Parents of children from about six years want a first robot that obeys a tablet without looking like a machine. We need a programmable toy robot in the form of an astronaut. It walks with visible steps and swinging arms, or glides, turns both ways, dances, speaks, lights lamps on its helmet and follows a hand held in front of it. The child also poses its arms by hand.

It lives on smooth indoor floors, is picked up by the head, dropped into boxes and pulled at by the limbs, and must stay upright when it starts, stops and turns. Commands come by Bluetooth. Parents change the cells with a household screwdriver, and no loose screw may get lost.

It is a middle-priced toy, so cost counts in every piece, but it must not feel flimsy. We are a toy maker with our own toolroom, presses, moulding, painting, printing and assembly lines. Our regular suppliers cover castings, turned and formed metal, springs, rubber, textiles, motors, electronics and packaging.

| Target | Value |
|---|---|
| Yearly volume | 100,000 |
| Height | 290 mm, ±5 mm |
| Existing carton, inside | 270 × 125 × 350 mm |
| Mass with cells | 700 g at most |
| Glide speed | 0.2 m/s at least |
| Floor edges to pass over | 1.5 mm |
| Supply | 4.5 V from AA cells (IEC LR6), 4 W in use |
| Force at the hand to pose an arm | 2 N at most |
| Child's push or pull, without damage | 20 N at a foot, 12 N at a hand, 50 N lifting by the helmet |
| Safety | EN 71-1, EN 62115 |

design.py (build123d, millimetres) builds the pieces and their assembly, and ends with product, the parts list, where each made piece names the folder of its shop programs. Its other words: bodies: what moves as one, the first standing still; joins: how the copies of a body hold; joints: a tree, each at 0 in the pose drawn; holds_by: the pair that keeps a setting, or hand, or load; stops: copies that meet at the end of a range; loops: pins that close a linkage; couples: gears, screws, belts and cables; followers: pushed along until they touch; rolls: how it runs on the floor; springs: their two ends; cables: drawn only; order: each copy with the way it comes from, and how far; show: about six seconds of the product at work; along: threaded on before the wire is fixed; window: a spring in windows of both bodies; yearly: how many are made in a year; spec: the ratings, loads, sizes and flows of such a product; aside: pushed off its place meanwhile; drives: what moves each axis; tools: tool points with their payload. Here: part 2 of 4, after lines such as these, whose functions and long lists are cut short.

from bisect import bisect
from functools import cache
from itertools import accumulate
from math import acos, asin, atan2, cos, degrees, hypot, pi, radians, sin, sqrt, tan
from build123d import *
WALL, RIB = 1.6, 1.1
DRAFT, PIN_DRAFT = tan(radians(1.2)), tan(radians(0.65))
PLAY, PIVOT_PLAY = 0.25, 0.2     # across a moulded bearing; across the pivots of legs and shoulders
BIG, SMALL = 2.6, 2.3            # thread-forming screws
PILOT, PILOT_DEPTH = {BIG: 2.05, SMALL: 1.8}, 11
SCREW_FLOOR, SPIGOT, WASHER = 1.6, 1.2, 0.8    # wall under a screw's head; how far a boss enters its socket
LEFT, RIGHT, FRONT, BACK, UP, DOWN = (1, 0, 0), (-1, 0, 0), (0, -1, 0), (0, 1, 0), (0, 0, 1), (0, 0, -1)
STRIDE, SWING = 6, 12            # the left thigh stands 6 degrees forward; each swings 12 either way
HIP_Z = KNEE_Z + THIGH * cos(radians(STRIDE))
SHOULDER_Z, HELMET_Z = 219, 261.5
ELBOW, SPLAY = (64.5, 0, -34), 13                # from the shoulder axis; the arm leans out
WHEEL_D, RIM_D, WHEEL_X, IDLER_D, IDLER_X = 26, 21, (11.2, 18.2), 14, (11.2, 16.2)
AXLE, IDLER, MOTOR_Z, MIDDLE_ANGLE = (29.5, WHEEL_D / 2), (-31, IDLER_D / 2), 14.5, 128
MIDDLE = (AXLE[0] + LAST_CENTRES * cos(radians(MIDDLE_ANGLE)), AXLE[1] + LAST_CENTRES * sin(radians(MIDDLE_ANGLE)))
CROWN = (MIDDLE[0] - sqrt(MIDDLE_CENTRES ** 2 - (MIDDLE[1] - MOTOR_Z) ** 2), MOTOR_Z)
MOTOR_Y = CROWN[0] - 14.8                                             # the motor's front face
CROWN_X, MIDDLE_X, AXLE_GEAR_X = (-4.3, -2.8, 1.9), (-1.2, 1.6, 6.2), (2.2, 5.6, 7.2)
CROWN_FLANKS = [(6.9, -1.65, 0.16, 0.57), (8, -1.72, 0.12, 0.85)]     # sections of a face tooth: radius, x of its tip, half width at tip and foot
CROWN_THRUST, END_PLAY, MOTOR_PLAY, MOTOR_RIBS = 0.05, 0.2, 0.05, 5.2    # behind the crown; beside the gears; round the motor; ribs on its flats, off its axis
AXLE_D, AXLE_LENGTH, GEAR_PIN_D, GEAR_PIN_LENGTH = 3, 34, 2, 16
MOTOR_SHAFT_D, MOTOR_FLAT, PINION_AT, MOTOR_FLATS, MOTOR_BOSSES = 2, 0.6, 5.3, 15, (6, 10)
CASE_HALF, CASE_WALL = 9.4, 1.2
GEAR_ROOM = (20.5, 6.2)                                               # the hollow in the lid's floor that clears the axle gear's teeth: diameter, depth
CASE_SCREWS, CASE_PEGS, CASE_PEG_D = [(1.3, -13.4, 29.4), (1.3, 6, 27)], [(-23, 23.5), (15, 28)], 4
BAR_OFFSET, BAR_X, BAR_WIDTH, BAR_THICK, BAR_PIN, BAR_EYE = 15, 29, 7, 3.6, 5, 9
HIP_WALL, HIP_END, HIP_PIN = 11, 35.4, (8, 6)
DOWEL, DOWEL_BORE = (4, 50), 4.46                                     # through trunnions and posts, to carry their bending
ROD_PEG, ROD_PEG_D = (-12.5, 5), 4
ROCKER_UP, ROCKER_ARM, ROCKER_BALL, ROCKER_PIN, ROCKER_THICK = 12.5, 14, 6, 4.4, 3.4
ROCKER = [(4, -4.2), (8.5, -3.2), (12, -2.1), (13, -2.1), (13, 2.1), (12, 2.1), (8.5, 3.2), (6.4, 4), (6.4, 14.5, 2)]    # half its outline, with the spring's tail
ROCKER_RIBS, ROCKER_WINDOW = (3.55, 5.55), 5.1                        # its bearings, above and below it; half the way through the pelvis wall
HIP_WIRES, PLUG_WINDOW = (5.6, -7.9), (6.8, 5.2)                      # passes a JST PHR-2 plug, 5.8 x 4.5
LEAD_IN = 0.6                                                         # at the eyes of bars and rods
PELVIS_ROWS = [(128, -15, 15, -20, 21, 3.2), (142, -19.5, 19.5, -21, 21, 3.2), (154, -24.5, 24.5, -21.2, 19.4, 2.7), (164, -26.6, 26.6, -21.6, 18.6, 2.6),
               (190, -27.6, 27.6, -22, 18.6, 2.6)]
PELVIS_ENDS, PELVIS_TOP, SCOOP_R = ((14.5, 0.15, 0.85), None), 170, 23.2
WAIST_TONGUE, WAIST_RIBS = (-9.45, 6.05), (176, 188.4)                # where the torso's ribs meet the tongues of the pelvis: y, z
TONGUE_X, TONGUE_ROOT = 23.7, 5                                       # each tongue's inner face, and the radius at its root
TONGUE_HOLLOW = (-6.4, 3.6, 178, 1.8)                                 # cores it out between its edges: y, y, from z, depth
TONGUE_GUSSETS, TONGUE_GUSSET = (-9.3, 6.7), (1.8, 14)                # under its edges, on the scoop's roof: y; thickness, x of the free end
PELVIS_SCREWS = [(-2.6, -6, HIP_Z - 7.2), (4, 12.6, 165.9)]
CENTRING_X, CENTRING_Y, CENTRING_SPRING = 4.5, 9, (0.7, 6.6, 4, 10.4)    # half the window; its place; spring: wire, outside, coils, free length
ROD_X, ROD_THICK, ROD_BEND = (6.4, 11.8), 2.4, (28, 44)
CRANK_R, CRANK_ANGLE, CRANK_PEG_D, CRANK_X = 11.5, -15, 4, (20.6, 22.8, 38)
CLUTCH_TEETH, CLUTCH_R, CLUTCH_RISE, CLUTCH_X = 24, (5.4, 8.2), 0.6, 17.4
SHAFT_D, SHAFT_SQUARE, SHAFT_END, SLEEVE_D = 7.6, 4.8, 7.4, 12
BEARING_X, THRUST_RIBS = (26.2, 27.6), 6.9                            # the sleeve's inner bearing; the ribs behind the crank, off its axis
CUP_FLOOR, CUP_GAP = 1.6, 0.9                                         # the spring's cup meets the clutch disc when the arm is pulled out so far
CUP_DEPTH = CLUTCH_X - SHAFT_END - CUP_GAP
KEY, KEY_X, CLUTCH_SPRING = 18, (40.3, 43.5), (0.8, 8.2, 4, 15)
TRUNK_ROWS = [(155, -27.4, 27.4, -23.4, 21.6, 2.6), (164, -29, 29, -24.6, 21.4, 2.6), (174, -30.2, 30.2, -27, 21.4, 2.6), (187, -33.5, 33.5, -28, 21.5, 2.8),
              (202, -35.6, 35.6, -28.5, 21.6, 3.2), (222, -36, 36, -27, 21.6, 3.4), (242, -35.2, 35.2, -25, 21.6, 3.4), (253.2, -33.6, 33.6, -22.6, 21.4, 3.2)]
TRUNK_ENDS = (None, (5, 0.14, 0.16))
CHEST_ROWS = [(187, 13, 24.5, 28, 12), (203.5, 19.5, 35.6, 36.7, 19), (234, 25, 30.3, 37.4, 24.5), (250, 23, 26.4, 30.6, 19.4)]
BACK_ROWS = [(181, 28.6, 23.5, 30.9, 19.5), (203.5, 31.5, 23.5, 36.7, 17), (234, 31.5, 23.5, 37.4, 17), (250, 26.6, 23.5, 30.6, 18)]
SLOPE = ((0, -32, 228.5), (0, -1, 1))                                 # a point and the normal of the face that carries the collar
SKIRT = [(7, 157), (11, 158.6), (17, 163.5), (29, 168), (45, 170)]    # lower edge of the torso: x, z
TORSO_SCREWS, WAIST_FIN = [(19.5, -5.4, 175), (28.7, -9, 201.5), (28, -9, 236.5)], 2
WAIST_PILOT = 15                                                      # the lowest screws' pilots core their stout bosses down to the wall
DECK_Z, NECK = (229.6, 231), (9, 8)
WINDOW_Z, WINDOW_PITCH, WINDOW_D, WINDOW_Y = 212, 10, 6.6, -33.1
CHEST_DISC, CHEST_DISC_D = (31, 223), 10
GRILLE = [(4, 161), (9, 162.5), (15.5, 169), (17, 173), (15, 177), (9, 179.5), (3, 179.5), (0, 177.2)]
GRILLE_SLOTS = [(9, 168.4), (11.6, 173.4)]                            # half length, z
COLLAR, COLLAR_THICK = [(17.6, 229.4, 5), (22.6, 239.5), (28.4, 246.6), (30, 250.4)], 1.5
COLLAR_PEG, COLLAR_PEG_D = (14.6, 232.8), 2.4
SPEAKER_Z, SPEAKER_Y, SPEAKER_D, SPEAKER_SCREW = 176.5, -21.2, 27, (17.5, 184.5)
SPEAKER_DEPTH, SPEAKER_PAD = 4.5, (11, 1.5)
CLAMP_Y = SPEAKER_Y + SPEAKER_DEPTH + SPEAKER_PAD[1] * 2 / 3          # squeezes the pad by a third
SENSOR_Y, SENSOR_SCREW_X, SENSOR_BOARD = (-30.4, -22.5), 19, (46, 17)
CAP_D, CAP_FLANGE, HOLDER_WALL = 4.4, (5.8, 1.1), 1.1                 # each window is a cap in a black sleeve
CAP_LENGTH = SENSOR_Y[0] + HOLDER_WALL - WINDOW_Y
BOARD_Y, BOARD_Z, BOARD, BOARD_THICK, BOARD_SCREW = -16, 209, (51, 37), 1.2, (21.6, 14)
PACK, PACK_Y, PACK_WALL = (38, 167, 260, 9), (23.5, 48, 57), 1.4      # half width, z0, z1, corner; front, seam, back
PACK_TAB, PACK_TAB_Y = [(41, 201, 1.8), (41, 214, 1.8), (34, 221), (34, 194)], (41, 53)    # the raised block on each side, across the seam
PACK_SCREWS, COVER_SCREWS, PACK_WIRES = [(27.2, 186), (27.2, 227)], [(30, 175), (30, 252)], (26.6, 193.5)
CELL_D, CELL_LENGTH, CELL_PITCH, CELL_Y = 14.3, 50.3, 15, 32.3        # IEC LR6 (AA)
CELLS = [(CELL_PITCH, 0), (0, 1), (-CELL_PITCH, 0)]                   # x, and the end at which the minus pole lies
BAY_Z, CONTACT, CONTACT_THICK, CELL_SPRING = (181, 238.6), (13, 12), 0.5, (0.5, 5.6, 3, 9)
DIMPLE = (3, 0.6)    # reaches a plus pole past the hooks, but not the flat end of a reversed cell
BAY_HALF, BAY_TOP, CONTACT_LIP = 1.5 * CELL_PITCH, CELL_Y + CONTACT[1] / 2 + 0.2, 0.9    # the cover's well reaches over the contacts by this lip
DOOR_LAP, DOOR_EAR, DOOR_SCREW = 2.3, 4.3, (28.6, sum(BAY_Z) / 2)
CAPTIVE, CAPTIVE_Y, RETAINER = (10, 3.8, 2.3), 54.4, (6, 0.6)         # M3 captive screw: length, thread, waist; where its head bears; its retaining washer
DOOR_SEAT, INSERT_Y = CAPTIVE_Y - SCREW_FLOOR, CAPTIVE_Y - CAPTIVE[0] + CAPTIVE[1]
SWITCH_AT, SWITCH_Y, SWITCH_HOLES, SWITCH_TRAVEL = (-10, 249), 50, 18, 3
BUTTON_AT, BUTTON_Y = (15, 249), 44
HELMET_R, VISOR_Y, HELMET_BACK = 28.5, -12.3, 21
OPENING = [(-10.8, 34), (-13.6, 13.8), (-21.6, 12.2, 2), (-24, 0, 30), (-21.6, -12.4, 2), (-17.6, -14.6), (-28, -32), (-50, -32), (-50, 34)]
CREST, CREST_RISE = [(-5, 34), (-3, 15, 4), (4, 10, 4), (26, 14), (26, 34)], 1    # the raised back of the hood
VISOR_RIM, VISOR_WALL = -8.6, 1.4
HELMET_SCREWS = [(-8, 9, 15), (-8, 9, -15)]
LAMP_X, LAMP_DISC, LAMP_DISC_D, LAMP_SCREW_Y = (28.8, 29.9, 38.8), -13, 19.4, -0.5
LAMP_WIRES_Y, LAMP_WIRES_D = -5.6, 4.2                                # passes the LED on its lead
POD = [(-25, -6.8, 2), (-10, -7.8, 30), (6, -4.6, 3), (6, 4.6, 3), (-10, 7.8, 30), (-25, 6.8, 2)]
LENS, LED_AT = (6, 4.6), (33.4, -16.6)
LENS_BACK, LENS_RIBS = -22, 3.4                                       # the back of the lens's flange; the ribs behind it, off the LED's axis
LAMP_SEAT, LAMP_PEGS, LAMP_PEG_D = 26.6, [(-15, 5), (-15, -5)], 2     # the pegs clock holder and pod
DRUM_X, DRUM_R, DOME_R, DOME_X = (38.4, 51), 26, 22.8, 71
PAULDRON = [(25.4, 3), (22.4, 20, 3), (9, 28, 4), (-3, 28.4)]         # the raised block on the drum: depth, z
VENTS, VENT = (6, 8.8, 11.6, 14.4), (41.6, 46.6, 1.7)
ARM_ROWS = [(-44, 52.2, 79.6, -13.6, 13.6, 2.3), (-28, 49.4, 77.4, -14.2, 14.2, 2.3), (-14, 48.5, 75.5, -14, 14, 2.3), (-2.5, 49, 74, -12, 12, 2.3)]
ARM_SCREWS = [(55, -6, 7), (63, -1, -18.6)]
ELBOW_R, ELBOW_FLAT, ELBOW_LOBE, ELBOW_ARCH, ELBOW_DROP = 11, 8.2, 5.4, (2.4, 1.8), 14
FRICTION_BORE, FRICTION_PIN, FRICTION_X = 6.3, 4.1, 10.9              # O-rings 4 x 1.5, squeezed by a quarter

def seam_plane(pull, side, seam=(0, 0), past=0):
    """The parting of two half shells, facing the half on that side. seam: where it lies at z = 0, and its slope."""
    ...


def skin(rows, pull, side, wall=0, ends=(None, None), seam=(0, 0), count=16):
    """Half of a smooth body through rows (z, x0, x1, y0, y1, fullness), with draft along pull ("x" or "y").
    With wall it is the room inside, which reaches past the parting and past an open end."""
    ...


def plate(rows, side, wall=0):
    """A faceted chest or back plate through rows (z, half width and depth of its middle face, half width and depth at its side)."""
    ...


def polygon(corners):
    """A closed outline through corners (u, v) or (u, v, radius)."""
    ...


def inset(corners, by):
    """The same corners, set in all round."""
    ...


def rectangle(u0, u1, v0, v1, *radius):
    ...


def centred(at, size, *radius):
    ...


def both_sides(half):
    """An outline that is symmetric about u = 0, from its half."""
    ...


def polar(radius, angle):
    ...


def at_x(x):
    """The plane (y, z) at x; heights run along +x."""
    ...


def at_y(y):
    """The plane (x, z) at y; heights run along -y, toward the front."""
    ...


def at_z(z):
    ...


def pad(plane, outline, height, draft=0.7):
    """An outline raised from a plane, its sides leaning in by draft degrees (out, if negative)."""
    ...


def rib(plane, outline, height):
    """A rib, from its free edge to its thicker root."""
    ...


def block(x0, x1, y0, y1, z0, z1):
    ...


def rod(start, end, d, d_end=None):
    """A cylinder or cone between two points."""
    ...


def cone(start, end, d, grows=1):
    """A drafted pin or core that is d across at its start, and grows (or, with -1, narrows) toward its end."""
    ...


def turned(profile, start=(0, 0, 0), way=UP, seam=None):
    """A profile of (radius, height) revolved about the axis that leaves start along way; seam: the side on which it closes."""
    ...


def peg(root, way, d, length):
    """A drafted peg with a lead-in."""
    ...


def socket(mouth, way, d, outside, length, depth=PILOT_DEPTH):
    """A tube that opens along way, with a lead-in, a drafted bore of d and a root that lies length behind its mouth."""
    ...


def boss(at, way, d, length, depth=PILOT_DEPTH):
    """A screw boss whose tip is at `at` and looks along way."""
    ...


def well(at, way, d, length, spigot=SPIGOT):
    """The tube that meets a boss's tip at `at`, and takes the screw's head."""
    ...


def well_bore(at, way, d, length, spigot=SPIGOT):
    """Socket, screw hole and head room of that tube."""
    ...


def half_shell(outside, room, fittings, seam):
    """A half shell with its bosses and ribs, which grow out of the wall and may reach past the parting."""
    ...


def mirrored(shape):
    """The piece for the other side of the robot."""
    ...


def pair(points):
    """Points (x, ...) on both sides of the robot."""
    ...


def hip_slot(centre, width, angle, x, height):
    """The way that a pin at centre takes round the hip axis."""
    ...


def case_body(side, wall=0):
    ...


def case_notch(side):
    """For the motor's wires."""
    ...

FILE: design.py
def case_half(side):
    """The motor lies in two bulkheads, keyed by ribs on its flats; gears spin on pins in blind bosses, and the axles run in the walls."""
    way, inward, end = (side, 0, 0), (-side, 0, 0), 0 if side < 0 else -1
    hubs = [(side * (abs(x[end]) + gap), *at) for x, at, gap in ((CROWN_X, CROWN, CROWN_THRUST if side < 0 else END_PLAY), (MIDDLE_X, MIDDLE, END_PLAY))]
    bulkheads = ((MOTOR_Y + 0.2, MOTOR_Y + 1.4, 23, MOTOR_BOSSES[0] + MOTOR_PLAY), (MOTOR_Y - 26.4, MOTOR_Y - 25.2, 21.6, MOTOR_BOSSES[1] + MOTOR_PLAY))
    bearing, wall = (AXLE_D + 0.15) / 2, CASE_HALF - CASE_WALL
    fittings = [socket(at, inward, GEAR_PIN_D + 0.15, 4.2, 10, 9.5) for at in hubs]
    fittings += [rib(at_x(0), rectangle(y0, y1, 1, top), side * 10) - rod((0, y0 - 1, MOTOR_Z), (0, y1 + 1, MOTOR_Z), d) for y0, y1, top, d in bulkheads]
    fittings += [rib(at_x(side * (MOTOR_FLATS / 2 + MOTOR_PLAY)), centred((MOTOR_Y - 12, MOTOR_Z + up * MOTOR_RIBS), (18, RIB)), side * 2) for up in (1, -1)]
    fittings += [well(at, LEFT, SMALL, 13) if side > 0 else boss(at, LEFT, SMALL, 10) for at in CASE_SCREWS]
    if side > 0:    # a finger keeps the pinion from walking off its shaft
        fittings.append(rib(at_x(1.2), rectangle(CROWN[0] - 5.1, CROWN[0] - 4, MOTOR_Z - 1.5, MOTOR_Z + 1.5), 8))
    else:           # a pad backs the crown's rim where it meshes
        fittings.append(rib(at_x(CROWN_X[0] - 2 * CROWN_THRUST), centred((CROWN[0] - CROWN_FLANKS[0][0], MOTOR_Z), (RIB, 3)), -5))
    with BuildPart() as half:
        add(half_shell(case_body(side), case_body(side, CASE_WALL), fittings, seam_plane("x", side)))
        add([rod((side * (CASE_HALF - 0.5), *at), (side * (WHEEL_X[0] - 0.2), *at), 6) for at in (AXLE, IDLER)])
        add([peg((side * CASE_HALF, *at), way, CASE_PEG_D, 3) for at in CASE_PEGS])
        add([turned([(0, wall - 0.1), (bearing + 0.5, wall - 0.1), (bearing, wall + 0.4), (bearing, 12), (0, 12)], (0, *at), way) for at in (AXLE, IDLER)], mode=Mode.SUBTRACT)
        add(case_notch(side), mode=Mode.SUBTRACT)
        if side > 0:
            add([well_bore(at, LEFT, SMALL, 13) for at in CASE_SCREWS], mode=Mode.SUBTRACT)
            add(cone((0, *AXLE), (GEAR_ROOM[1], *AXLE), GEAR_ROOM[0], -1), mode=Mode.SUBTRACT)
    return half.part


@cache
def make_gear_case():
    return case_half(-1)


@cache
def make_gear_case_lid():
    return case_half(1)


@cache
def make_motor_can():
    """A 130-size motor: 20 across with flats 15 apart, front face at z = 0."""
    with BuildPart() as can:
        add(rod((0, 0, -25), (0, 0, 0), 20))
        Box(MOTOR_FLATS, 20, 60, mode=Mode.INTERSECT)
        add([rod((0, 0, 0), (0, 0, 1.6), MOTOR_BOSSES[0]), rod((0, 0, -27), (0, 0, -25), MOTOR_BOSSES[1])])
        add([block(x - 0.8, x + 0.8, 9, 11.6, -23.2, -22.9) for x in (-2.5, 2.5)])
        add(rod((0, 0, -24), (0, 0, 2), MOTOR_SHAFT_D + 0.06), mode=Mode.SUBTRACT)
    return can.part


@cache
def make_motor_shaft():
    with BuildPart() as shaft:
        add(rod((0, 0, -23.9), (0, 0, 9.5), MOTOR_SHAFT_D))
        add(block(MOTOR_FLAT, 2, -2, 2, PINION_AT, 10), mode=Mode.SUBTRACT)
    return shaft.part


# ---------------------------------------------------------------- pelvis and linkage
def scoop(side, wall=0):
    """The hollow in which the thigh swings."""
    return rod((side * (HIP_WALL - wall), 0, HIP_Z), (side * 40, 0, HIP_Z), 2 * (SCOOP_R + wall), 2 * (SCOOP_R + wall) + 1.4)


def pelvis_body(side, wall=0):
    return skin(PELVIS_ROWS, "x", side, wall, PELVIS_ENDS, count=18) - scoop(side, wall)


def pelvis_mouth(side):
    """What is cut from the top, for the speaker and the torso's bosses; a tongue stays at the side."""
    front, back = WAIST_TONGUE[0] + 0.45, WAIST_TONGUE[1] - 0.45
    cuts = [(-40, 40, PELVIS_TOP, 205, TONGUE_X + 1), (-40, -15, 160, 175, 12), (-40, -15, 164.5, 175, 17.4), (-36, front, PELVIS_TOP, 200, TONGUE_ROOT, 32),
            (back, 36, PELVIS_TOP, 200, TONGUE_ROOT, 32), (*TONGUE_HOLLOW[:3], 200, 2, TONGUE_X + TONGUE_HOLLOW[3] + 1)]
    return [pad(at_x(-side), rectangle(*window), side * reach) for *window, reach in cuts]


def pelvis_half(side):
    way, z = (side, 0, 0), HIP_Z + ROCKER_UP
    hip, post = [d / 2 for d in HIP_PIN], BAR_PIN / 2
    fittings = [rib(at_x(0), rectangle(-5, CENTRING_Y + 3.6, z + up * ROCKER_RIBS[0], z + up * ROCKER_RIBS[1]), side * 12) for up in (1, -1)]
    fittings += [rib(at_x(side * CENTRING_X), rectangle(CENTRING_Y - 2.6, CENTRING_Y + 2.6, z + up * (ROCKER_THICK / 2 + 0.25), z + up * (ROCKER_RIBS[0] + 0.5)), side * 7)
                 for up in (1, -1)]    # the centring spring's seats, between which the rocker's tail swings
    fittings += [boss(at, RIGHT, SMALL, 24) if side > 0 else well(at, RIGHT, SMALL, 32) for at in PELVIS_SCREWS]
    fittings.append(block(side * TONGUE_X, side * 40, -30, 30, HIP_Z, 200))    # the tongue's thicker wall, which carries the legs' bending into the torso
    fittings += [rib(at_x(side * TONGUE_GUSSET[1]), centred((y, PELVIS_TOP), (TONGUE_GUSSET[0], 20)), side * 12) for y in TONGUE_GUSSETS]
    length, reach = HIP_END - HIP_WALL, BAR_X - HIP_WALL - 0.15
    trunnion = [(0, -1), (hip[0] + 0.05, -1), (hip[0] - 0.15, 15), (hip[1] + 0.7, 16), (hip[1] + 0.6, length - 3.2), (hip[1] + 0.02, length - 3.2),
                (hip[1] - 0.02, length - 0.3), (hip[1] - 0.3, length), (0, length)]
    bar_post = [(0, -1), (3.5, -1), (3.25, reach), (post + 0.02, reach), (post - 0.02, reach + BAR_THICK), (post - 0.3, reach + BAR_THICK + 0.3), (0, reach + BAR_THICK + 0.3)]
    with BuildPart() as half:
        add(half_shell(pelvis_body(side), pelvis_body(side, WALL), fittings, seam_plane("x", side)))
        add(pelvis_mouth(side), mode=Mode.SUBTRACT)
        add(waist_fin(side))
        add([turned(trunnion, (side * HIP_WALL, 0, HIP_Z), way), turned(bar_post, (side * HIP_WALL, BAR_OFFSET, HIP_Z), way)])
        add([cone((side * 9, y, HIP_Z), (side * (DOWEL[1] / 2 + 0.6), y, HIP_Z), DOWEL_BORE, -1) for y in (0, BAR_OFFSET)], mode=Mode.SUBTRACT)
        add([cone((side * DOWEL[1] / 2, y, HIP_Z), (side * x, y, HIP_Z), d, -1) for y, x, d in ((0, HIP_END + 0.1, PILOT[SMALL] + 0.1), (BAR_OFFSET, BAR_X - 1.6, 3))], mode=Mode.SUBTRACT)
        add(Pos(0, 0, HIP_Z) * hip_slot(ROD_PEG, ROD_PEG_D + 1, SWING - 2, side * 8, side * 4), mode=Mode.SUBTRACT)
        add(pad(at_x(side * 9), rectangle(-ROCKER_WINDOW, ROCKER_WINDOW, z - 2.5, z + 2.5), side * 3), mode=Mode.SUBTRACT)
        add(Pos(0, 0, HIP_Z) * pad(at_x(side * 8.5), centred(HIP_WIRES, PLUG_WINDOW, 0.8), side * 3.5, 0), mode=Mode.SUBTRACT)
        add(rod((0, 0, z - 6), (0, 0, z + 6), ROCKER_PIN + PIVOT_PLAY), mode=Mode.SUBTRACT)
        if side < 0:
            add([well_bore(at, RIGHT, SMALL, 32) for at in PELVIS_SCREWS], mode=Mode.SUBTRACT)
    return half.part


def waist_fin(side):
    """The forked fin that is shut in round the torso's lowest screw boss."""
    x, y, z = TORSO_SCREWS[0]
    back = y - SPIGOT
    fin = rib(at_x(side * (x - 2.5)), rectangle(back - WAIST_FIN + 0.07, back - 0.07, z - 6.5, z + 6.5), side * 7.4)
    return fin - rod((side * x, y, z), (side * x, y - 6, z), 2 * BIG + 0.4) - pad(at_x(side * (x - 4)), rectangle(y - 6, y, z - BIG - 0.26, z + BIG + 0.26), side * 4)


@cache
def make_pelvis_left():
    return pelvis_half(1)


@cache
def make_pelvis_right():
    return pelvis_half(-1)


@cache
def make_rocker():
    """Its flattened balls lie in the thighs, so that one leg goes back as the other goes forward; its tail carries the centring spring in a window."""
    half, pin, (low, high) = ROCKER_THICK / 2, ROCKER_PIN / 2, ROCKER_RIBS
    with BuildPart() as rocker:
        with Locations((ROCKER_ARM, 0, 0), (-ROCKER_ARM, 0, 0)):
            Sphere(ROCKER_BALL / 2)
        Box(60, 60, ROCKER_THICK, mode=Mode.INTERSECT)
        with BuildSketch(at_z(-half)):
            add(Face(polygon(both_sides(ROCKER))))
            with Locations((0, CENTRING_Y)):
                Rectangle(2 * CENTRING_X, CENTRING_SPRING[1] + 1.2, mode=Mode.SUBTRACT)
        extrude(amount=ROCKER_THICK)
        for way in (UP, DOWN):
            add(turned([(0, 0), (pin + 0.8, 0), (pin + 0.7, low - 0.2), (pin, low - 0.2), (pin, high - 0.1), (pin - 0.3, high + 0.2), (0, high + 0.2)], way=way))
        Cylinder(1, 4 * high, mode=Mode.SUBTRACT)
    return rocker.part


CRANK_PEG = polar(CRANK_R, CRANK_ANGLE)
ROD_LENGTH = hypot(CRANK_PEG[0] - ROD_PEG[0], SHOULDER_Z + CRANK_PEG[1] - HIP_Z - ROD_PEG[1])


def rod_line(offset=0):
    """The cranked run of the push rod: (x, z) from its lower eye."""
    return [(ROD_X[0] + offset, -20), (ROD_X[0] + offset, ROD_BEND[0]), (ROD_X[1] + offset, ROD_BEND[1]), (ROD_X[1] + offset, ROD_LENGTH + 20)]


@cache
def make_push_rod():
    """From the thigh's peg to the shoulder crank."""
    eyes = ((0, ROD_PEG_D), (ROD_LENGTH, CRANK_PEG_D))
    with BuildPart() as push_rod:
        with BuildSketch(Plane.YZ):
            with Locations((0, ROD_LENGTH / 2)):
                Rectangle(4.6, ROD_LENGTH)
            for z, d in eyes:
                with Locations((0, z)):
                    Circle(d / 2 + 1.7)
                    Circle((d + PLAY) / 2, mode=Mode.SUBTRACT)
        extrude(amount=30)
        add(pad(at_y(8), rod_line() + rod_line(ROD_THICK)[::-1], 16, 0), mode=Mode.INTERSECT)
        add([rod((x + ROD_THICK, 0, z), (x + ROD_THICK - LEAD_IN, 0, z), d + PLAY + 2 * LEAD_IN, d + PLAY) for x, (z, d) in zip(ROD_X, eyes)], mode=Mode.SUBTRACT)
    return push_rod.part


def clutch_teeth(face, way, phase):
    """A ring of V teeth about x, standing on the plane at face."""
    half = 180 / CLUTCH_TEETH
    ends = [Wire.make_polygon([(face - way * 0.3, *polar(r, -half * 0.9)), (face, *polar(r, -half * 0.9)), (face + way * CLUTCH_RISE, r * cos(radians(half * 0.9)), 0),
                               (face, *polar(r, half * 0.9)), (face - way * 0.3, *polar(r, half * 0.9))]) for r in (CLUTCH_R[0], CLUTCH_R[1] - 0.1)]
    tooth = Solid.make_loft(ends, True)
    return [tooth.rotate(Axis.X, (2 * k + phase) * half) for k in range(CLUTCH_TEETH)]


@cache
def make_crank():
    """Its sleeve runs in the torso's side and in an inner rib; it turns the arm through the clutch."""
    face, back, end = CRANK_X
    r, pin, eye = CRANK_R, CRANK_PEG_D / 2, ROD_X[1] + ROD_THICK + 0.15
    with BuildPart() as crank:
        with BuildSketch(at_x(face)):
            Circle(CLUTCH_R[1] + 1)
            SlotCenterPoint((r / 2, 0), (r, 0), 7.4)
        extrude(amount=back - face)
        add(peg((back, 0, 0), LEFT, SLEEVE_D, end - back))
        add(clutch_teeth(face, -1, 0))
        add(turned([(0, 0), (2.7, 0), (2.6, face - eye), (pin, face - eye), (pin, face - eye + 2.1), (pin - 0.3, face - eye + 2.4), (0, face - eye + 2.4)], (face, r, 0), RIGHT))
        add([cone((end + 1.6, 0, 0), (face - 1, 0, 0), SHAFT_D + PIVOT_PLAY + 3.2 * PIN_DRAFT, -1), cone((back + 0.1, r, 0), (eye + 1.2, r, 0), 2.6, -1)], mode=Mode.SUBTRACT)
    return crank.part


@cache
def make_clutch_disc():
    """Slides on the shaft's square."""
    face, half = CRANK_X[0] - CLUTCH_RISE, SHAFT_SQUARE / 2 + 0.1
    with BuildPart() as disc:
        add(rod((CLUTCH_X, 0, 0), (face, 0, 0), 2 * CLUTCH_R[1]))
        add(clutch_teeth(face, 1, 0))
        add(pad(at_x(CLUTCH_X - 1), rectangle(-half, half, -half, half, 0.5), 5, 0), mode=Mode.SUBTRACT)
    return disc.part


@cache
def make_shoulder_shaft():
    """Its square flange is shut in the arm."""
    face, _, end = CRANK_X
    half = SHAFT_SQUARE / 2
    with BuildPart() as shaft:
        add(pad(at_x(KEY_X[1]), rectangle(-KEY / 2, KEY / 2, -KEY / 2, KEY / 2, 1), KEY_X[0] - KEY_X[1]))
        add(rod((end, 0, 0), (KEY_X[0], 0, 0), SLEEVE_D))
        add(cone((end, 0, 0), (face + 0.2, 0, 0), SHAFT_D, -1))
        add(pad(at_x(face + 0.2), rectangle(-half, half, -half, half, 0.7), SHAFT_END - face - 0.2, 0.6))
        add([cone((KEY_X[1] + 0.1, 0, 0), (face + 1.6, 0, 0), 4.6, -1), cone((SHAFT_END - 0.1, 0, 0), (SHAFT_END + 9, 0, 0), PILOT[SMALL], -1)], mode=Mode.SUBTRACT)
    return shaft.part


@cache
def make_spring_cup():
    """Seats the clutch spring; its skirt lets the disc ride over the teeth, and then stops the arm from being pulled out."""
    room, depth = CLUTCH_SPRING[1] / 2 + 0.25, CUP_DEPTH
    mouth, hole = room + depth * PIN_DRAFT, SMALL / 2 + 0.15
    with BuildPart() as cup:
        add(turned([(hole, -CUP_FLOOR), (room + RIB - 0.03, -CUP_FLOOR), (mouth + RIB, depth), (mouth, depth), (room, 0), (hole, 0)]))
    return cup.part


# ---------------------------------------------------------------- torso
def slope(offset=0):
    """The face that carries the collar; its normal points into the torso."""
    return Plane(Vector(SLOPE[0]), x_dir=LEFT, z_dir=-Vector(SLOPE[1])).offset(offset)


@cache
def torso_body(side, wall=0):
    """Trunk and chest plate (-1), or trunk and back plate (1)."""
    with BuildPart() as body:
        add(skin(TRUNK_ROWS, "y", side, wall, TRUNK_ENDS))
        add(plate(BACK_ROWS if side > 0 else CHEST_ROWS, side, wall))
        if side < 0:
            split(bisect_by=slope(wall))
    return body.part


def torso_fittings(side):
    """The deck that holds the helmet's neck, the shoulder bearings, and the ribs that hold the pelvis upright."""
    deck = rib(at_y(0), rectangle(-39, 39, DECK_Z[0] + 0.1, DECK_Z[1] - 0.1), -side * 36)
    deck -= pad(at_y(-side), rectangle(-NECK[0] - 0.2, NECK[0] + 0.2, 220, 240), -side * (NECK[1] + 1.15))
    bearings = [rib(at_y(0), rectangle(x * BEARING_X[0], x * BEARING_X[1], SHOULDER_Z - 9, DECK_Z[0] + 0.6), -side * 32) for x in (1, -1)]
    return [deck, *bearings, *(rib(at_y(WAIST_TONGUE[side > 0]), rectangle(x * (TONGUE_X - RIB), x * 37, z - 0.65, z + 0.65), -side * 20) for x in (1, -1) for z in WAIST_RIBS)]


def torso_openings(side):
    """Skirt, shoulder bores and the helmet's well."""
    skirt = both_sides([(SKIRT[-1][0], 140), *SKIRT[::-1]])
    helmet = helmet_form(-0.7) if side > 0 else cone((0, 1, HELMET_Z), (0, -40, HELMET_Z), 2 * HELMET_R + 1.6, -1)
    lamps = [pad(at_y(1), rectangle(-LAMP_X[1] - 0.5, LAMP_X[1] + 0.5, HELMET_Z - LAMP_DISC_D / 2 - 1.1, 280), 30)] if side < 0 else []
    return [pad(at_y(-side), skirt, -side * 40), *lamps, *(cone((x * CRANK_X[1], 0, SHOULDER_Z), (x * 40, 0, SHOULDER_Z), SLEEVE_D + PIVOT_PLAY, -1) for x in (1, -1)),
            Pos(0, 0, HELMET_Z) * helmet if side > 0 else helmet]


def board_screws():
    return [(x, BOARD_Y, BOARD_Z + way * BOARD_SCREW[1]) for x, way in ((BOARD_SCREW[0], 1), (-BOARD_SCREW[0], 1), (BOARD_SCREW[0], -1), (-BOARD_SCREW[0], -1))]


def chest_discs():
    """The two round buttons on the chest's side facets."""
    (z0, m0, d0, h0, f0), (z1, m1, d1, h1, f1) = CHEST_ROWS[1:3]
    t = (CHEST_DISC[1] - z0) / (z1 - z0)
    middle, depth, half, flank = (a + (b - a) * t for a, b in ((m0, m1), (d0, d1), (h0, h1), (f0, f1)))
    y = -depth + (CHEST_DISC[0] - middle) * (depth - flank) / (half - 0.5 - middle)
    return [turned([(0, -0.8), (CHEST_DISC_D / 2 + 1, -0.8), (CHEST_DISC_D / 2 - 0.6, 0.5), (0, 0.5)], (x * CHEST_DISC[0], y, CHEST_DISC[1]),
                   (x * (depth - flank), middle - half + 0.5, 0)) for x in (1, -1)]


def window_places():
    """The middle of each sensor window on the chest's face, and that face's normal."""
    (z0, _, d0, *_), (z1, _, d1, *_) = CHEST_ROWS[1:3]
    return [(Vector(k * WINDOW_PITCH, -d0 + (d0 - d1) * (WINDOW_Z - z0) / (z1 - z0), WINDOW_Z), Vector(0, z0 - z1, d0 - d1).normalized()) for k in (-1, 0, 1)]


def window_mouths():
    """The countersunk holes of the three sensor windows."""
    return [cut for at, way in window_places() for cut in (rod(at + Vector(0, 3, 0), at + Vector(0, -2, 0), WINDOW_D), rod(at - way * 0.9, at + way, WINDOW_D - 0.4, WINDOW_D + 3.4))]


@cache
def make_torso_front():
    x, y, z = TORSO_SCREWS[0]
    r = SPEAKER_D / 2
    fittings = torso_fittings(-1) + [boss(at, BACK, BIG, 30, WAIST_PILOT) for at in pair(TORSO_SCREWS[:1])] + [boss(at, BACK, BIG, 30) for at in pair(TORSO_SCREWS[1:])]
    fittings += [turned([(2, 0), (BIG + 1.1, 0), (BIG + 1.3, 22), (2, 22)], at, FRONT) for at in pair([(x, y - SPIGOT - WAIST_FIN, z)])]
    fittings += [boss(at, BACK, SMALL, 22) for at in board_screws() + pair([(SENSOR_SCREW_X, SENSOR_Y[1] - 1.5, WINDOW_Z), (SPEAKER_SCREW[0], CLAMP_Y, SPEAKER_SCREW[1])])]
    fittings.append(turned([(r + 0.2, -1.8), (r + 1.2, -1.8), (r + 1.4, 10), (r - 0.8, 10), (r - 0.7, 0), (r + 0.15, 0)], (0, SPEAKER_Y, SPEAKER_Z), FRONT))
    with BuildPart() as grille:
        add(skin(TRUNK_ROWS, "y", -1, -0.8, TRUNK_ENDS))
        add(pad(at_y(-15), both_sides(GRILLE), 16, 1), mode=Mode.INTERSECT)
        add([pad(at_y(-14), rectangle(-20, 20, at - 0.7, at + 0.7), 18, -0.7) for _, at in GRILLE_SLOTS], mode=Mode.SUBTRACT)
    with BuildPart() as front:
        add(half_shell(torso_body(-1) + grille.part + chest_discs(), torso_body(-1, WALL), fittings, seam_plane("y", -1)))
        add(torso_openings(-1) + window_mouths(), mode=Mode.SUBTRACT)
        add([pad(at_y(-22.4), rectangle(-half, half, at - 0.65, at + 0.65), 8) for half, at in GRILLE_SLOTS], mode=Mode.SUBTRACT)
        add([rod((u, -22, v), (u, -32, v), COLLAR_PEG_D) for u, v in pair([COLLAR_PEG])], mode=Mode.SUBTRACT)
    return front.part


def thrust_ribs(side):
    """Two ribs behind the crank take a pull on the arm; they lead the crank in as the torso is shut."""
    face = CRANK_X[1] + 0.35
    ramp = pad(at_z(SHOULDER_Z - 10), [(side * (face - 1), -1), (side * (face + 2.2), -1), (side * (face - 1), 2.2)], 20, 0)
    return [rib(at_y(0), rectangle(side * face, side * 39, z - RIB / 2, z + RIB / 2), -26) - ramp for z in (SHOULDER_Z - THRUST_RIBS, SHOULDER_Z + THRUST_RIBS)]


def pack_window():
    """The way for the plugs of battery and button, through the backpack's floor and the torso's back."""
    return pad(at_y(PACK_Y[0] + WALL + 0.4), centred(PACK_WIRES, PLUG_WINDOW[::-1], 0.8), 2 * WALL + 0.8, 0)


def pack_pilots():
    return [cone((x, PACK_Y[0] + 0.1, z), (x, PACK_Y[0] - 8, z), PILOT[BIG], -1) for x, z in pair(PACK_SCREWS)]


@cache
def make_torso_rear():
    fittings = torso_fittings(1) + thrust_ribs(1) + thrust_ribs(-1) + [well(at, BACK, BIG, 36) for at in pair(TORSO_SCREWS)]
    fittings += [rib(at_y(6.5), rectangle(x * (ROD_X[1] - 1.5), x * (ROD_X[1] - 0.4), SHOULDER_Z - 9, SHOULDER_Z + 3), -17) for x in (1, -1)]    # keep the rods on their cranks
    fittings += [cone((x, PACK_Y[0] - 6.8, z), (x, PACK_Y[0], z), 2 * BIG + 0.2) for x, z in pair(PACK_SCREWS)]
    with BuildPart() as rear:
        add(half_shell(torso_body(1), torso_body(1, WALL), fittings, seam_plane("y", 1)))
        add(torso_openings(1) + pack_pilots(), mode=Mode.SUBTRACT)
        add([well_bore(at, BACK, BIG, 36) for at in pair(TORSO_SCREWS)], mode=Mode.SUBTRACT)
        add(pack_window(), mode=Mode.SUBTRACT)
    return rear.part


@cache
def make_collar():
    with BuildPart() as collar:
        add(pad(at_y(-4), both_sides(COLLAR), 34, 0))
        split(bisect_by=slope(), keep=Keep.BOTTOM)
        add([rod((u, -31, v), (u, -25.2, v), COLLAR_PEG_D - 0.1) for u, v in pair([COLLAR_PEG])])
        split(bisect_by=slope(-COLLAR_THICK))
        add(Pos(0, 0, HELMET_Z) * helmet_form(-0.4), mode=Mode.SUBTRACT)
    return collar.part


@cache
def make_sensor_window():
    """An infrared-passing cap, cemented into its sleeve from behind; its flange bears on z = 0."""
    r, length, (flange, thick) = (CAP_D - 0.1) / 2, CAP_LENGTH, CAP_FLANGE
    with BuildPart() as cap:
        add(turned([(0, length - 1.1), (r - 1.1, length - 1.1), (r - 1, -thick), (flange / 2, -thick), (flange / 2, 0), (r, 0), (r, length - 0.3), (r - 0.3, length), (0, length)]))
    return cap.part


@cache
def make_sensor_holder():
    """Three cells, with sleeves that reach out through the chest, keep the emitters' light from the receiver."""
    front, back = SENSOR_Y
    with BuildPart() as holder:
        add(pad(at_y(back), rectangle(-SENSOR_SCREW_X - 3.4, SENSOR_SCREW_X + 3.4, WINDOW_Z - 5.6, WINDOW_Z + 5.6, 3), 1.5, 0))
        add(pad(at_y(back), rectangle(-WINDOW_PITCH - 5.6, WINDOW_PITCH + 5.6, WINDOW_Z - 5.4, WINDOW_Z + 5.4, 2), back - front))
        for x in (-WINDOW_PITCH, 0, WINDOW_PITCH):
            add(pad(at_y(back), rectangle(x - 4.4, x + 4.4, WINDOW_Z - 4.2, WINDOW_Z + 4.2, 0.8), back - front - HOLDER_WALL), mode=Mode.SUBTRACT)
            add(rod((x, front, WINDOW_Z), (x, WINDOW_Y, WINDOW_Z), WINDOW_D - 0.2))
            add(rod((x, front + 2, WINDOW_Z), (x, WINDOW_Y - 1, WINDOW_Z), CAP_D), mode=Mode.SUBTRACT)
        add([rod((x, back + 1, WINDOW_Z), (x, back - 2, WINDOW_Z), SMALL + 0.3) for x in (SENSOR_SCREW_X, -SENSOR_SCREW_X)], mode=Mode.SUBTRACT)
    return holder.part


@cache
def make_speaker():
    """8 ohm, 0.5 W; its face on z = 0."""
    with BuildPart() as speaker:
        add(turned([(0, 0.6), (SPEAKER_D / 2 - 1.5, 0.6), (SPEAKER_D / 2 - 1.5, 0), (SPEAKER_D / 2, 0), (SPEAKER_D / 2, 1.8), (7, 2.4), (6, 2.4), (6, SPEAKER_DEPTH), (0, SPEAKER_DEPTH)]))
    return speaker.part


@cache
def make_speaker_pad():
    with BuildPart() as cushion:
        add(rod((0, 0, 0), (0, 0, SPEAKER_PAD[1]), SPEAKER_PAD[0]))
    return cushion.part


@cache
def make_speaker_clamp():
    x, z = SPEAKER_SCREW
    with BuildPart() as clamp:
        add(pad(at_y(CLAMP_Y), both_sides([(6, SPEAKER_Z - 4, 3), (x + 3.2, z - 2, 2), (x + 3.2, z + 3.2, 2), (x - 4, z + 3.2, 2), (4, SPEAKER_Z + 4.5, 3)]), -WALL, 0))
        add([rod((u, SPEAKER_Y, z), (u, CLAMP_Y + 3, z), SMALL + 0.3) for u in (x, -x)], mode=Mode.SUBTRACT)
    return clamp.part


def board(size, holes):
    with BuildPart() as bare:
        with BuildSketch():
            RectangleRounded(*size, 2)
            with Locations(*holes):
                Circle(1.35, mode=Mode.SUBTRACT)
        extrude(amount=BOARD_THICK)
    return bare.part

@cache
def make_main_board():
    return board(BOARD, pair([BOARD_SCREW, (BOARD_SCREW[0], -BOARD_SCREW[1])]))


@cache
def make_sensor_board():
    return board(SENSOR_BOARD, pair([(SENSOR_SCREW_X, 0)]))


# ---------------------------------------------------------------- backpack
def pack_tabs(side, wall=0):
    """The blocks on both sides, ahead of the seam (-1) or behind it (1)."""
    start = PACK_Y[1] - side * 0.6 * (wall > 0)
    tab = pad(at_y(start), inset(PACK_TAB, wall), start - PACK_TAB_Y[side > 0] + side * wall, 2)
    return [tab, tab.mirror(Plane.YZ)]


def pack_body(wall=0):
    """The tray, from its floor against the torso to the cover's seam."""
    half, z0, z1, corner = PACK
    outline, floor = inset(rectangle(-half, half, z0, z1, corner), wall), PACK_Y[0] + wall
    steps = ((floor, 2 - wall / 2), (floor + 1.8 - wall / 2, 0.35), (PACK_Y[1] + 2 * (wall > 0), 0))
    return Solid.make_loft([at_y(y) * polygon(inset(outline, by)) for y, by in steps], True) + pack_tabs(-1, wall)


def contact_places():
    """x, end of the bay (0 low, 1 high) and number of cells of each contact plate."""
    return [(CELL_PITCH, 1, 1), (CELL_PITCH / 2, 0, 2), (-CELL_PITCH / 2, 1, 2), (-CELL_PITCH, 0, 1)]


@cache
def make_backpack():
    """Battery bay for three AA cells, power switch and mode button; a driver reaches the torso's screws through its floor."""
    floor, top, half = PACK_Y[0] + PACK_WALL, BAY_TOP, BAY_HALF
    fittings = [rib(at_y(top), rectangle(-half - RIB, half + RIB, BAY_Z[0] - RIB - 0.15, BAY_Z[1] + RIB + 0.15), 16) - pad(at_y(top), rectangle(-half, half, BAY_Z[0] - 0.15, BAY_Z[1] + 0.15), 17, 0.6)]
    for x, end, cells in contact_places():
        way, reach = 1 - 2 * end, (CONTACT[0] + (cells - 1) * CELL_PITCH) / 2
        for edge in (1, -1):
            hook = [(0.2, -0.5), (1.2, -0.5), (1.2, 1.55), (-1.4, 1.55), (-1.4, 0.66), (0.2, 0.66)]
            fittings.append(rib(at_y(top), [(x + edge * (reach + u), BAY_Z[end] + way * v) for u, v in hook], 16))
    fittings += [rib(at_y(CELL_Y - 3.6), rectangle(x - RIB / 2, x + RIB / 2, BAY_Z[0] + 9, BAY_Z[1] - 9), 6) for x in (CELL_PITCH / 2, -CELL_PITCH / 2)]
    fittings += [rib(at_y(CELL_Y - CONTACT[1] / 2), rectangle(-half - 0.5, half + 0.5, z - way * 0.5, z + way * 1.7), 3) for z, way in zip(BAY_Z, (1, -1))]
    fittings += [boss((x, PACK_Y[1], z), BACK, SMALL, 24) for x, z in pair(COVER_SCREWS)]
    fittings += [boss((SWITCH_AT[0] + way * SWITCH_HOLES / 2, SWITCH_Y, SWITCH_AT[1]), BACK, SMALL, 26) for way in (1, -1)]
    x, z = BUTTON_AT
    fittings.append(rib(at_y(BUTTON_Y + 3), rectangle(x - 4.2, x + 4.2, z - 4.2, z + 4.2, 1), 24) - pad(at_y(BUTTON_Y + 3), rectangle(x - 2.97, x + 2.97, z - 2.97, z + 2.97), 3, 0)
                    - pad(at_y(BUTTON_Y), rectangle(x - 2.4, x + 2.4, z - 2.4, z + 2.4), 22) - pad(at_y(BUTTON_Y + 3), rectangle(x - 6, x + 6, z - 1.2, z + 1.2), 7))
    with BuildPart() as pack:
        add(half_shell(pack_body(), pack_body(PACK_WALL), fittings, Plane((0, PACK_Y[1], 0), z_dir=FRONT)))
        add([rod((x, PACK_Y[0] - 1, z), (x, floor + 0.1, z), BIG + 0.3) for x, z in pair(PACK_SCREWS)], mode=Mode.SUBTRACT)
        add([pack_window(), *(rod((x, PACK_Y[0] - 1, z), (x, floor + 0.1, z), 2 * BIG + 0.8) for x, _, z in pair(TORSO_SCREWS))], mode=Mode.SUBTRACT)
        add([pad(at_y(floor + 0.1), centred((x, DOOR_SCREW[1] + 2.5 - 5 * end), (10.5, 44), 2), 2, 0) for x, end in CELLS], mode=Mode.SUBTRACT)    # the torso's back closes the bay here
        add([pad(at_y(top + 1), rectangle(x - 2, x + 2, BAY_Z[end] - 3, BAY_Z[end] + 3), 4) for x, end, cells in contact_places() if cells == 1], mode=Mode.SUBTRACT)
    return pack.part


def lid_body(wall=0):
    half, z0, z1, corner = PACK
    outline, r = inset(rectangle(-half, half, z0, z1, corner), wall), 6.5 - wall
    steps = [(PACK_Y[1] - 0.6 * (wall > 0), 0), *((PACK_Y[2] - wall - r + polar(r, a)[1], 0.1 + r - polar(r, a)[0]) for a in (0, 18, 36, 54, 72, 90))]
    return Solid.make_loft([at_y(y) * polygon(inset(outline, by)) for y, by in steps], True) + pack_tabs(1, wall)


def bay_mouth(grown=0):
    """The opening through which the cells go in."""
    return rectangle(-BAY_HALF - grown, BAY_HALF + grown, BAY_Z[0] + CONTACT_LIP - grown, BAY_Z[1] - CONTACT_LIP + grown, 0.6 + grown)


def door_ear(side, radius):
    x, z = DOOR_SCREW
    return [(side * (BAY_HALF - 1), z - radius), (side * (x + radius), z - radius, radius - 0.1), (side * (x + radius), z + radius, radius - 0.1), (side * (BAY_HALF - 1), z + radius)]


def door_recess():
    """The well over the cells, the door's rebate and the pockets of its ears; under each, room for the retaining washer and the hole for an insert."""
    cuts = [pad(at_y(y), outline, y - PACK_Y[2] - 1, -0.7) for y, outline in ((BAY_TOP - 0.5, bay_mouth()), (PACK_Y[2] - WALL, bay_mouth(DOOR_LAP + 0.2)),
                                                                            *((DOOR_SEAT, door_ear(side, DOOR_EAR + 0.2)) for side in (1, -1)))]
    room, top = RETAINER[0] / 2 + 0.3, DOOR_SEAT - INSERT_Y + 0.1
    return cuts + [turned([(0, -5), (1.96, -5), (2.02, 0), (room, 0), (room + top * PIN_DRAFT, top), (0, top)], (x, INSERT_Y, z), BACK) for x, z in pair([DOOR_SCREW])]


@cache
def make_backpack_cover():
    """Screwed on for good: it shuts the wiring in and holds the button down, and the wall of its well traps the contacts."""
    seam, back = PACK_Y[1:]
    steps = [(BAY_TOP + 0.1, bay_mouth(1.2)), (back - WALL - 1.3, bay_mouth(DOOR_LAP + 1.4))]
    steps += [(y, door_ear(side, r)) for side in (1, -1) for y, r in ((DOOR_SEAT - 1.4, DOOR_EAR + 1.4), (INSERT_Y - 1.4, RETAINER[0] / 2 + 1.4))]
    fittings = [pad(at_y(y), outline, y - back, -0.7) for y, outline in steps]
    fittings += [cone((x, INSERT_Y - 6.2, z), (x, INSERT_Y, z), 6.9) for x, z in pair([DOOR_SCREW])]
    fittings += [well((x, seam, z), BACK, SMALL, 10) for x, z in pair(COVER_SCREWS)]
    fittings.append(cone((BUTTON_AT[0], seam, BUTTON_AT[1]), (BUTTON_AT[0], seam + 10, BUTTON_AT[1]), 6.4))
    with BuildPart() as cover:
        add(half_shell(lid_body(), lid_body(PACK_WALL), fittings, Plane((0, seam, 0), z_dir=BACK)))
        add([*door_recess(), *(well_bore((x, seam, z), BACK, SMALL, 10) for x, z in pair(COVER_SCREWS))], mode=Mode.SUBTRACT)
        add(pad(at_y(back - 2), centred(SWITCH_AT, (7.2, 4), 0.6), -3, 0), mode=Mode.SUBTRACT)
        add(cone((BUTTON_AT[0], back + 1, BUTTON_AT[1]), (BUTTON_AT[0], seam - 1, BUTTON_AT[1]), 4.1), mode=Mode.SUBTRACT)
    return cover.part


@cache
def make_battery_door():
    """Flush in the cover; its ribs hold the cells down, and its screws stay with it."""
    inside, half = PACK_Y[2] - WALL, BAY_HALF - 1
    with BuildPart() as door:
        with BuildSketch(at_y(inside)):
            for outline in (bay_mouth(DOOR_LAP), door_ear(1, DOOR_EAR), door_ear(-1, DOOR_EAR)):
                add(Face(polygon(outline)))
        extrude(amount=-WALL)
        add([cone((x, inside, z), (x, DOOR_SEAT, z), 2 * DOOR_EAR - 0.1, -1) for x, z in pair([DOOR_SCREW])])
        add([rib(at_y(CELL_Y + CELL_D / 2 + 0.2), rectangle(-half, half, z - 0.5, z + 0.5), -16) for z in (BAY_Z[0] + 15, BAY_Z[1] - 15)])
        add([turned([(0, -2), (1.6, -2), (1.6, 0), (3, 0), (3.05, 4), (0, 4)], (x, CAPTIVE_Y, z), BACK) for x, z in pair([DOOR_SCREW])], mode=Mode.SUBTRACT)
    return door.part


def contact_outline(cells):
    half = (CONTACT[0] + (cells - 1) * CELL_PITCH) / 2
    return rectangle(-half, half, -CONTACT[1] / 2, CONTACT[1] / 2, 0.6)


def dimples(cells):
    return [((k - (cells - 1) / 2) * CELL_PITCH, 0) for k in range(cells)]


def contact_plate(cells):
    """A dimple for each cell: it meets the plus pole, or centres the spring."""
    top, rise = DIMPLE
    with BuildPart() as contact:
        add(pad(Plane.XY, contact_outline(cells), CONTACT_THICK, 0))
        for z, mode in ((CONTACT_THICK, Mode.ADD), (0, Mode.SUBTRACT)):
            add([rod((*at, z), (*at, z + rise), top + 2 * rise, top) for at in dimples(cells)], mode=mode)
    return contact.part


@cache
def make_end_contact():
    """With an eye for its wire."""
    with BuildPart() as contact:
        add(contact_plate(1))
        with Locations((0, CONTACT[1] / 2 - 1.8)):
            Hole(0.8, 2)
    return contact.part


@cache
def make_bridge_contact():
    return contact_plate(2)


def coil(size, length):
    """A compression spring as fitted."""
    with BuildPart() as spring:
        with BuildSketch():
            Circle(size[1] / 2)
            Circle(size[1] / 2 - size[0], mode=Mode.SUBTRACT)
        extrude(amount=length)
    return spring.part


CELL_SPRING_LENGTH = BAY_Z[1] - BAY_Z[0] - 2 * CONTACT_THICK - DIMPLE[1] - CELL_LENGTH
CLUTCH_SPRING_LENGTH = CLUTCH_X - SHAFT_END


@cache
def make_cell_spring():
    return coil(CELL_SPRING, CELL_SPRING_LENGTH)


@cache
def make_clutch_spring():
    return coil(CLUTCH_SPRING, CLUTCH_SPRING_LENGTH)


# ---------------------------------------------------------------- helmet
def helmet_form(wall=0, bead=False):
    """A ball round the visor that runs back into a rounded hood; inside, a bead backs the visor's rim."""
    r, back = HELMET_R - wall, HELMET_BACK - wall
    hood = 17.5 - wall
    with BuildSketch(Plane.XY) as profile:
        with BuildLine():
            ThreePointArc((0, VISOR_Y - r), (r * sqrt(0.5), VISOR_Y - r * sqrt(0.5)), (r, VISOR_Y))
            step = [(r, VISOR_RIM + 0.1), (r - 1.4, VISOR_RIM + 0.25), (r - 1.4, VISOR_RIM + 1.2), (r, VISOR_RIM + 1.4)] if bead else []
            Polyline((r, VISOR_Y), *step, (r, back - hood - 1))
            ThreePointArc((r, back - hood - 1), (r - hood + polar(hood, 42)[0], back - hood - 1 + polar(hood, 42)[1]), (r - hood + polar(hood, 84)[0], back - hood - 1 + polar(hood, 84)[1]))
            Polyline((r - hood + polar(hood, 84)[0], back - hood - 1 + polar(hood, 84)[1]), (0, back), (0, VISOR_Y - r))
        make_face()
    return Solid.revolve(profile.face().rotate(Axis.Y, 90), 360, Axis.Y)


def crest(side, wall=0):
    return helmet_form(wall - CREST_RISE) & pad(at_x(-side * 0.6 * (wall > 0)), inset(CREST, wall), side * 33, 3)


def neck(side, wall=0):
    """The square neck, grooved for the torso's deck."""
    y, low, high = NECK[1], DECK_Z[0] - HELMET_Z - 0.1, DECK_Z[1] - HELMET_Z + 0.1
    if wall:
        return pad(at_x(-side * 0.6), rectangle(wall - y, y - wall, low - 5, -20), side * (NECK[0] + 0.6 - wall))
    outline = [(y + 2.6, low - 1.5), (y + 2.6, low), (y, low), (y, high), (y + 2.6, high), (y + 2.6, -22)]
    return pad(at_x(0), both_sides(outline), side * NECK[0], 0.6)


def lamp_outline():
    return [(LAMP_DISC, -6.6), (5, -4, 2), (5, 4, 2), (LAMP_DISC, 6.6)]


def visor_opening(side):
    return pad(at_x(-side), OPENING, side * 33)


@cache
def helmet_half(side):
    seam = seam_plane("x", side)
    fittings = [well(at, LEFT, SMALL, 36) if side > 0 else boss(at, LEFT, SMALL, 20) for at in HELMET_SCREWS]
    fittings.append(cone((side * LAMP_SEAT, LAMP_SCREW_Y, 0), (side * HELMET_R, LAMP_SCREW_Y, 0), 5.6))
    with BuildPart() as outside:
        add(helmet_form().split(seam))
        add([neck(side), crest(side), pad(at_x(side * LAMP_X[0]), lamp_outline(), -side * 5, -3), rod((side * LAMP_X[0], LAMP_DISC, 0), (side * 22, LAMP_DISC, 0), LAMP_DISC_D, LAMP_DISC_D + 2)])
    with BuildPart() as half:
        add(half_shell(outside.part, helmet_form(WALL, True).split(seam.offset(-0.6)) + neck(side, WALL) + crest(side, WALL), fittings, seam))
        add(visor_opening(side), mode=Mode.SUBTRACT)
        add([peg((side * (LAMP_X[0] - 0.2), *at), (side, 0, 0), LAMP_PEG_D, 3) for at in LAMP_PEGS])
        add([rod((side * 25, y, 0), (side * 30, y, 0), d) for y, d in ((LAMP_SCREW_Y, SMALL + 0.3), (LAMP_WIRES_Y, LAMP_WIRES_D))], mode=Mode.SUBTRACT)
        if side > 0:
            add([well_bore(at, LEFT, SMALL, 36) for at in HELMET_SCREWS], mode=Mode.SUBTRACT)
    return half.part


def make_helmet_left():
    return helmet_half(1)


def make_helmet_right():
    return helmet_half(-1)


@cache
def make_visor():
    """Metallised, under amber lacquer."""
    outer = HELMET_R - WALL - 0.1
    with BuildPart() as visor:
        with BuildSketch(Plane.XY):
            with BuildLine():
                for r in (outer, outer - VISOR_WALL):
                    centre, lean = (0, VISOR_Y), 2
                    arc = CenterArc(centre, r, -90, 90 - lean)
                    Line(arc @ 1, ((arc @ 1).X + 0.06, VISOR_RIM))
                Line((0, VISOR_Y - outer), (0, VISOR_Y - outer + VISOR_WALL))
                Line(*((polar(r, lean)[0] + 0.06, VISOR_RIM) for r in (outer, outer - VISOR_WALL)))
            make_face()
        revolve(axis=Axis.Y)
    return visor.part


@cache
def make_lamp_holder():
    """The black disc behind the lamp, with the fork that takes its LED and the post behind its flange."""
    x, y = LED_AT
    with BuildPart() as holder:
        with BuildSketch(at_x(LAMP_X[0])):
            with Locations((LAMP_DISC, 0)):
                Circle(LAMP_DISC_D / 2)
            add(Face(polygon(lamp_outline())))
            with Locations((LAMP_SCREW_Y, 0)):
                Circle(SMALL / 2 + 0.15, mode=Mode.SUBTRACT)
            with Locations((LAMP_WIRES_Y, 0)):
                Circle(LAMP_WIRES_D / 2, mode=Mode.SUBTRACT)
            with Locations(*LAMP_PEGS):
                Circle((LAMP_PEG_D + PLAY) / 2, mode=Mode.SUBTRACT)
        extrude(amount=LAMP_X[1] - LAMP_X[0])
        add(pad(at_x(LAMP_X[1]), rectangle(y - 2.5, y - 1.05, -3, 3), 5.6))
        add([rod((x, y, 0), (x, y - 4, 0), 2.94), pad(at_x(x), rectangle(y - 4, y, -1.42, 1.42), 2.6, -2)], mode=Mode.SUBTRACT)
        add(pad(at_x(LAMP_X[1]), rectangle(y + 0.02, y + 1.3, -0.75, 0.75), 5))
    return holder.part


def pod_body(wall=0):
    """The lamp's nacelle: it rounds off outward and falls toward the back."""
    x0, x1, outline = LAMP_X[1], LAMP_X[2] - wall, inset(POD, wall)
    steps = ((x0 - 0.6 * (wall > 0), 0, 0), (x0 + 4.6, 0.3, 0.6), (x1 - 1.2, 1.1, 2.6), (x1, 2.4 - wall / 2, 6))
    return Solid.make_loft([at_x(x) * polygon([(y - tail * (y > 0) + by * 0.3 * (y < -20), z - by * z / 7, r) for y, z, r in outline]) for x, by, tail in steps], True)


def lens_window():
    return pad(at_x(LAMP_X[1] - 0.1), rectangle(-27, -22, -LENS[1] - 0.1, LENS[1] + 0.1), LENS[0] + 0.9, 4)


@cache
def make_lamp_pod():
    """The lens slides in between the window's edges and two ribs, which take a push on it."""
    y = LENS_BACK + 0.2
    ribs = [rib(at_x(LAMP_X[1] + 0.3), rectangle(y, y + RIB, up * LENS_RIBS, up * 9), 10) for up in (1, -1)]
    with BuildPart() as pod:
        add(half_shell(pod_body(), pod_body(1.2), [boss((LAMP_X[1], LAMP_SCREW_Y, 0), RIGHT, SMALL, 10), *ribs], at_x(LAMP_X[1])))
        add(lens_window(), mode=Mode.SUBTRACT)
    return pod.part


@cache
def make_lamp_lens():
    x0, x1, z = LAMP_X[1] + 0.05, LAMP_X[1] + LENS[0] + 0.6, LENS[1]
    with BuildPart() as lens:
        add(pad(at_y(-23.1), [(x0, -z), (x1, 0.5 - z, 0.8), (x1, z - 0.5, 0.8), (x0, z)], 2, 0))
        add(pad(at_y(LENS_BACK), [(x0, -z - 0.8), (x1 - 0.2, -z - 0.1), (x1 - 0.2, z + 0.1), (x0, z + 0.8)], 1.1, 0))
    return lens.part


# ---------------------------------------------------------------- arm
def elbow_frame():
    return Pos(*ELBOW) * Rot(0, -SPLAY, 0)


def elbow_gap(side):
    """What the elbow sweeps: the arm ends in two lobes, with an arch before and behind them."""
    r, crown = ELBOW_LOBE, ELBOW_ARCH[side > 0]
    below = pad(at_x(-20), [(side * y, *rest) for y, *rest in ((-2, -r - 0.1), (r, 0.1 - r, r - 1.4), (r + 0.2, -1), (20, 0), (20, -20), (-2, -20))], 40, 0)
    arch = pad(at_y(-side), both_sides([(ELBOW_FLAT + 0.33, -10), (ELBOW_FLAT + 0.33, crown - 3.2, 3), (4.5, crown, 8)]), -side * 20, -0.7)
    return [elbow_frame() * below, elbow_frame() * arch]


@cache
def arm_body(side, wall=0):
    """Shoulder drum, raised block, dome and upper arm as one half body; the rear dome stands proud of the front one as a hood."""
    (x0, x1), dome, seam = DRUM_X, DOME_R + 1.1 * (side > 0), seam_plane("y", side, past=0.6 * (wall > 0))
    tip = DOME_X + 1.1 * (side > 0)
    profile = [(0, x0 - 6), (DRUM_R, x0 - 6), (DRUM_R - 0.4, x1 - 1, 2), (dome, x1 + 1.4), (dome - 0.6, tip, tip - x1 - 2.6), (0, tip)]
    profile = [(r if r > wall + 0.01 else 0, *rest) for r, *rest in inset(profile, wall)]
    rise = inset([(side * y, z, *r) for y, z, *r in [*PAULDRON, (-3, 2)]], wall)
    with BuildPart() as body:
        add(turned(profile, way=LEFT, seam=(0, -side, 0)))
        add(Solid.make_loft([at_x(x) * polygon(inset(rise, by)) for x, by in ((x0 - 6, 0), (x1 - 3.6 - wall / 2, 0.4), (x1 - 0.7 - wall, 4.6))], True))
        split(bisect_by=seam)
        split(bisect_by=Plane((x0 + wall, 0, 0), z_dir=(1, -side * PIN_DRAFT, 0)))
        add(skin(ARM_ROWS, "y", side, wall, (None, (2.4, 0.08, 0.1)), count=12))
    return body.part


def shoulder_bore():
    return rod((DRUM_X[0] - 1, 0, 0), (KEY_X[0] + 0.5, 0, 0), SLEEVE_D + 0.15)


def friction_bores(side):
    r = FRICTION_BORE / 2
    return [elbow_frame() * turned([(0, ELBOW_FLAT - 1), (r, ELBOW_FLAT - 1), (r, FRICTION_X + 1.05), (0, FRICTION_X + 1.2)], way=way, seam=(0, -side, 0)) for way in (LEFT, RIGHT)]


@cache
def arm_half(side):
    """The front (-1) or rear (1) half of the left upper arm."""
    key = KEY / 2 + 0.12
    fittings = [rib(at_y(0), [(DRUM_X[0] + 1, key), (KEY_X[1] + 0.15, key), (KEY_X[1] + 0.15, -key), (DRUM_X[0] + 1, -key), (DRUM_X[0] + 1, -key - RIB),
                              (KEY_X[1] + 1.2, -key - RIB), (KEY_X[1] + 1.2, key + RIB), (DRUM_X[0] + 1, key + RIB)], -side * 27)]
    fittings += [elbow_frame() * rib(at_y(0), rectangle(x * (ELBOW_FLAT + 0.3), x * 16, -8, ELBOW_LOBE), -side * 14) for x in (1, -1)]
    fittings += [well(at, BACK, SMALL, 32) if side > 0 else boss(at, BACK, SMALL, 22) for at in ARM_SCREWS]
    with BuildPart() as half:
        add(half_shell(arm_body(side), arm_body(side, WALL), fittings, seam_plane("y", side)))
        add([*elbow_gap(side), *friction_bores(side), shoulder_bore()], mode=Mode.SUBTRACT)
        if side > 0:
            add([well_bore(at, BACK, SMALL, 32) for at in ARM_SCREWS], mode=Mode.SUBTRACT)
        else:
            add(vents(), mode=Mode.SUBTRACT)
    return half.part


def vents():
    """Four slots through the front of the raised block."""
    return [pad(at_y(-18.6 + z / 8), rectangle(VENT[0] + 0.1, VENT[1] - 0.1, z - VENT[2] / 2 + 0.1, z + VENT[2] / 2 - 0.1), 10, -0.8) for z in VENTS]


def make_left_arm_front():
    return arm_half(-1)


def make_left_arm_rear():
    return arm_half(1)


def make_right_arm_front():
    return mirrored(arm_half(-1))


def make_right_arm_rear():
    return mirrored(arm_half(1))
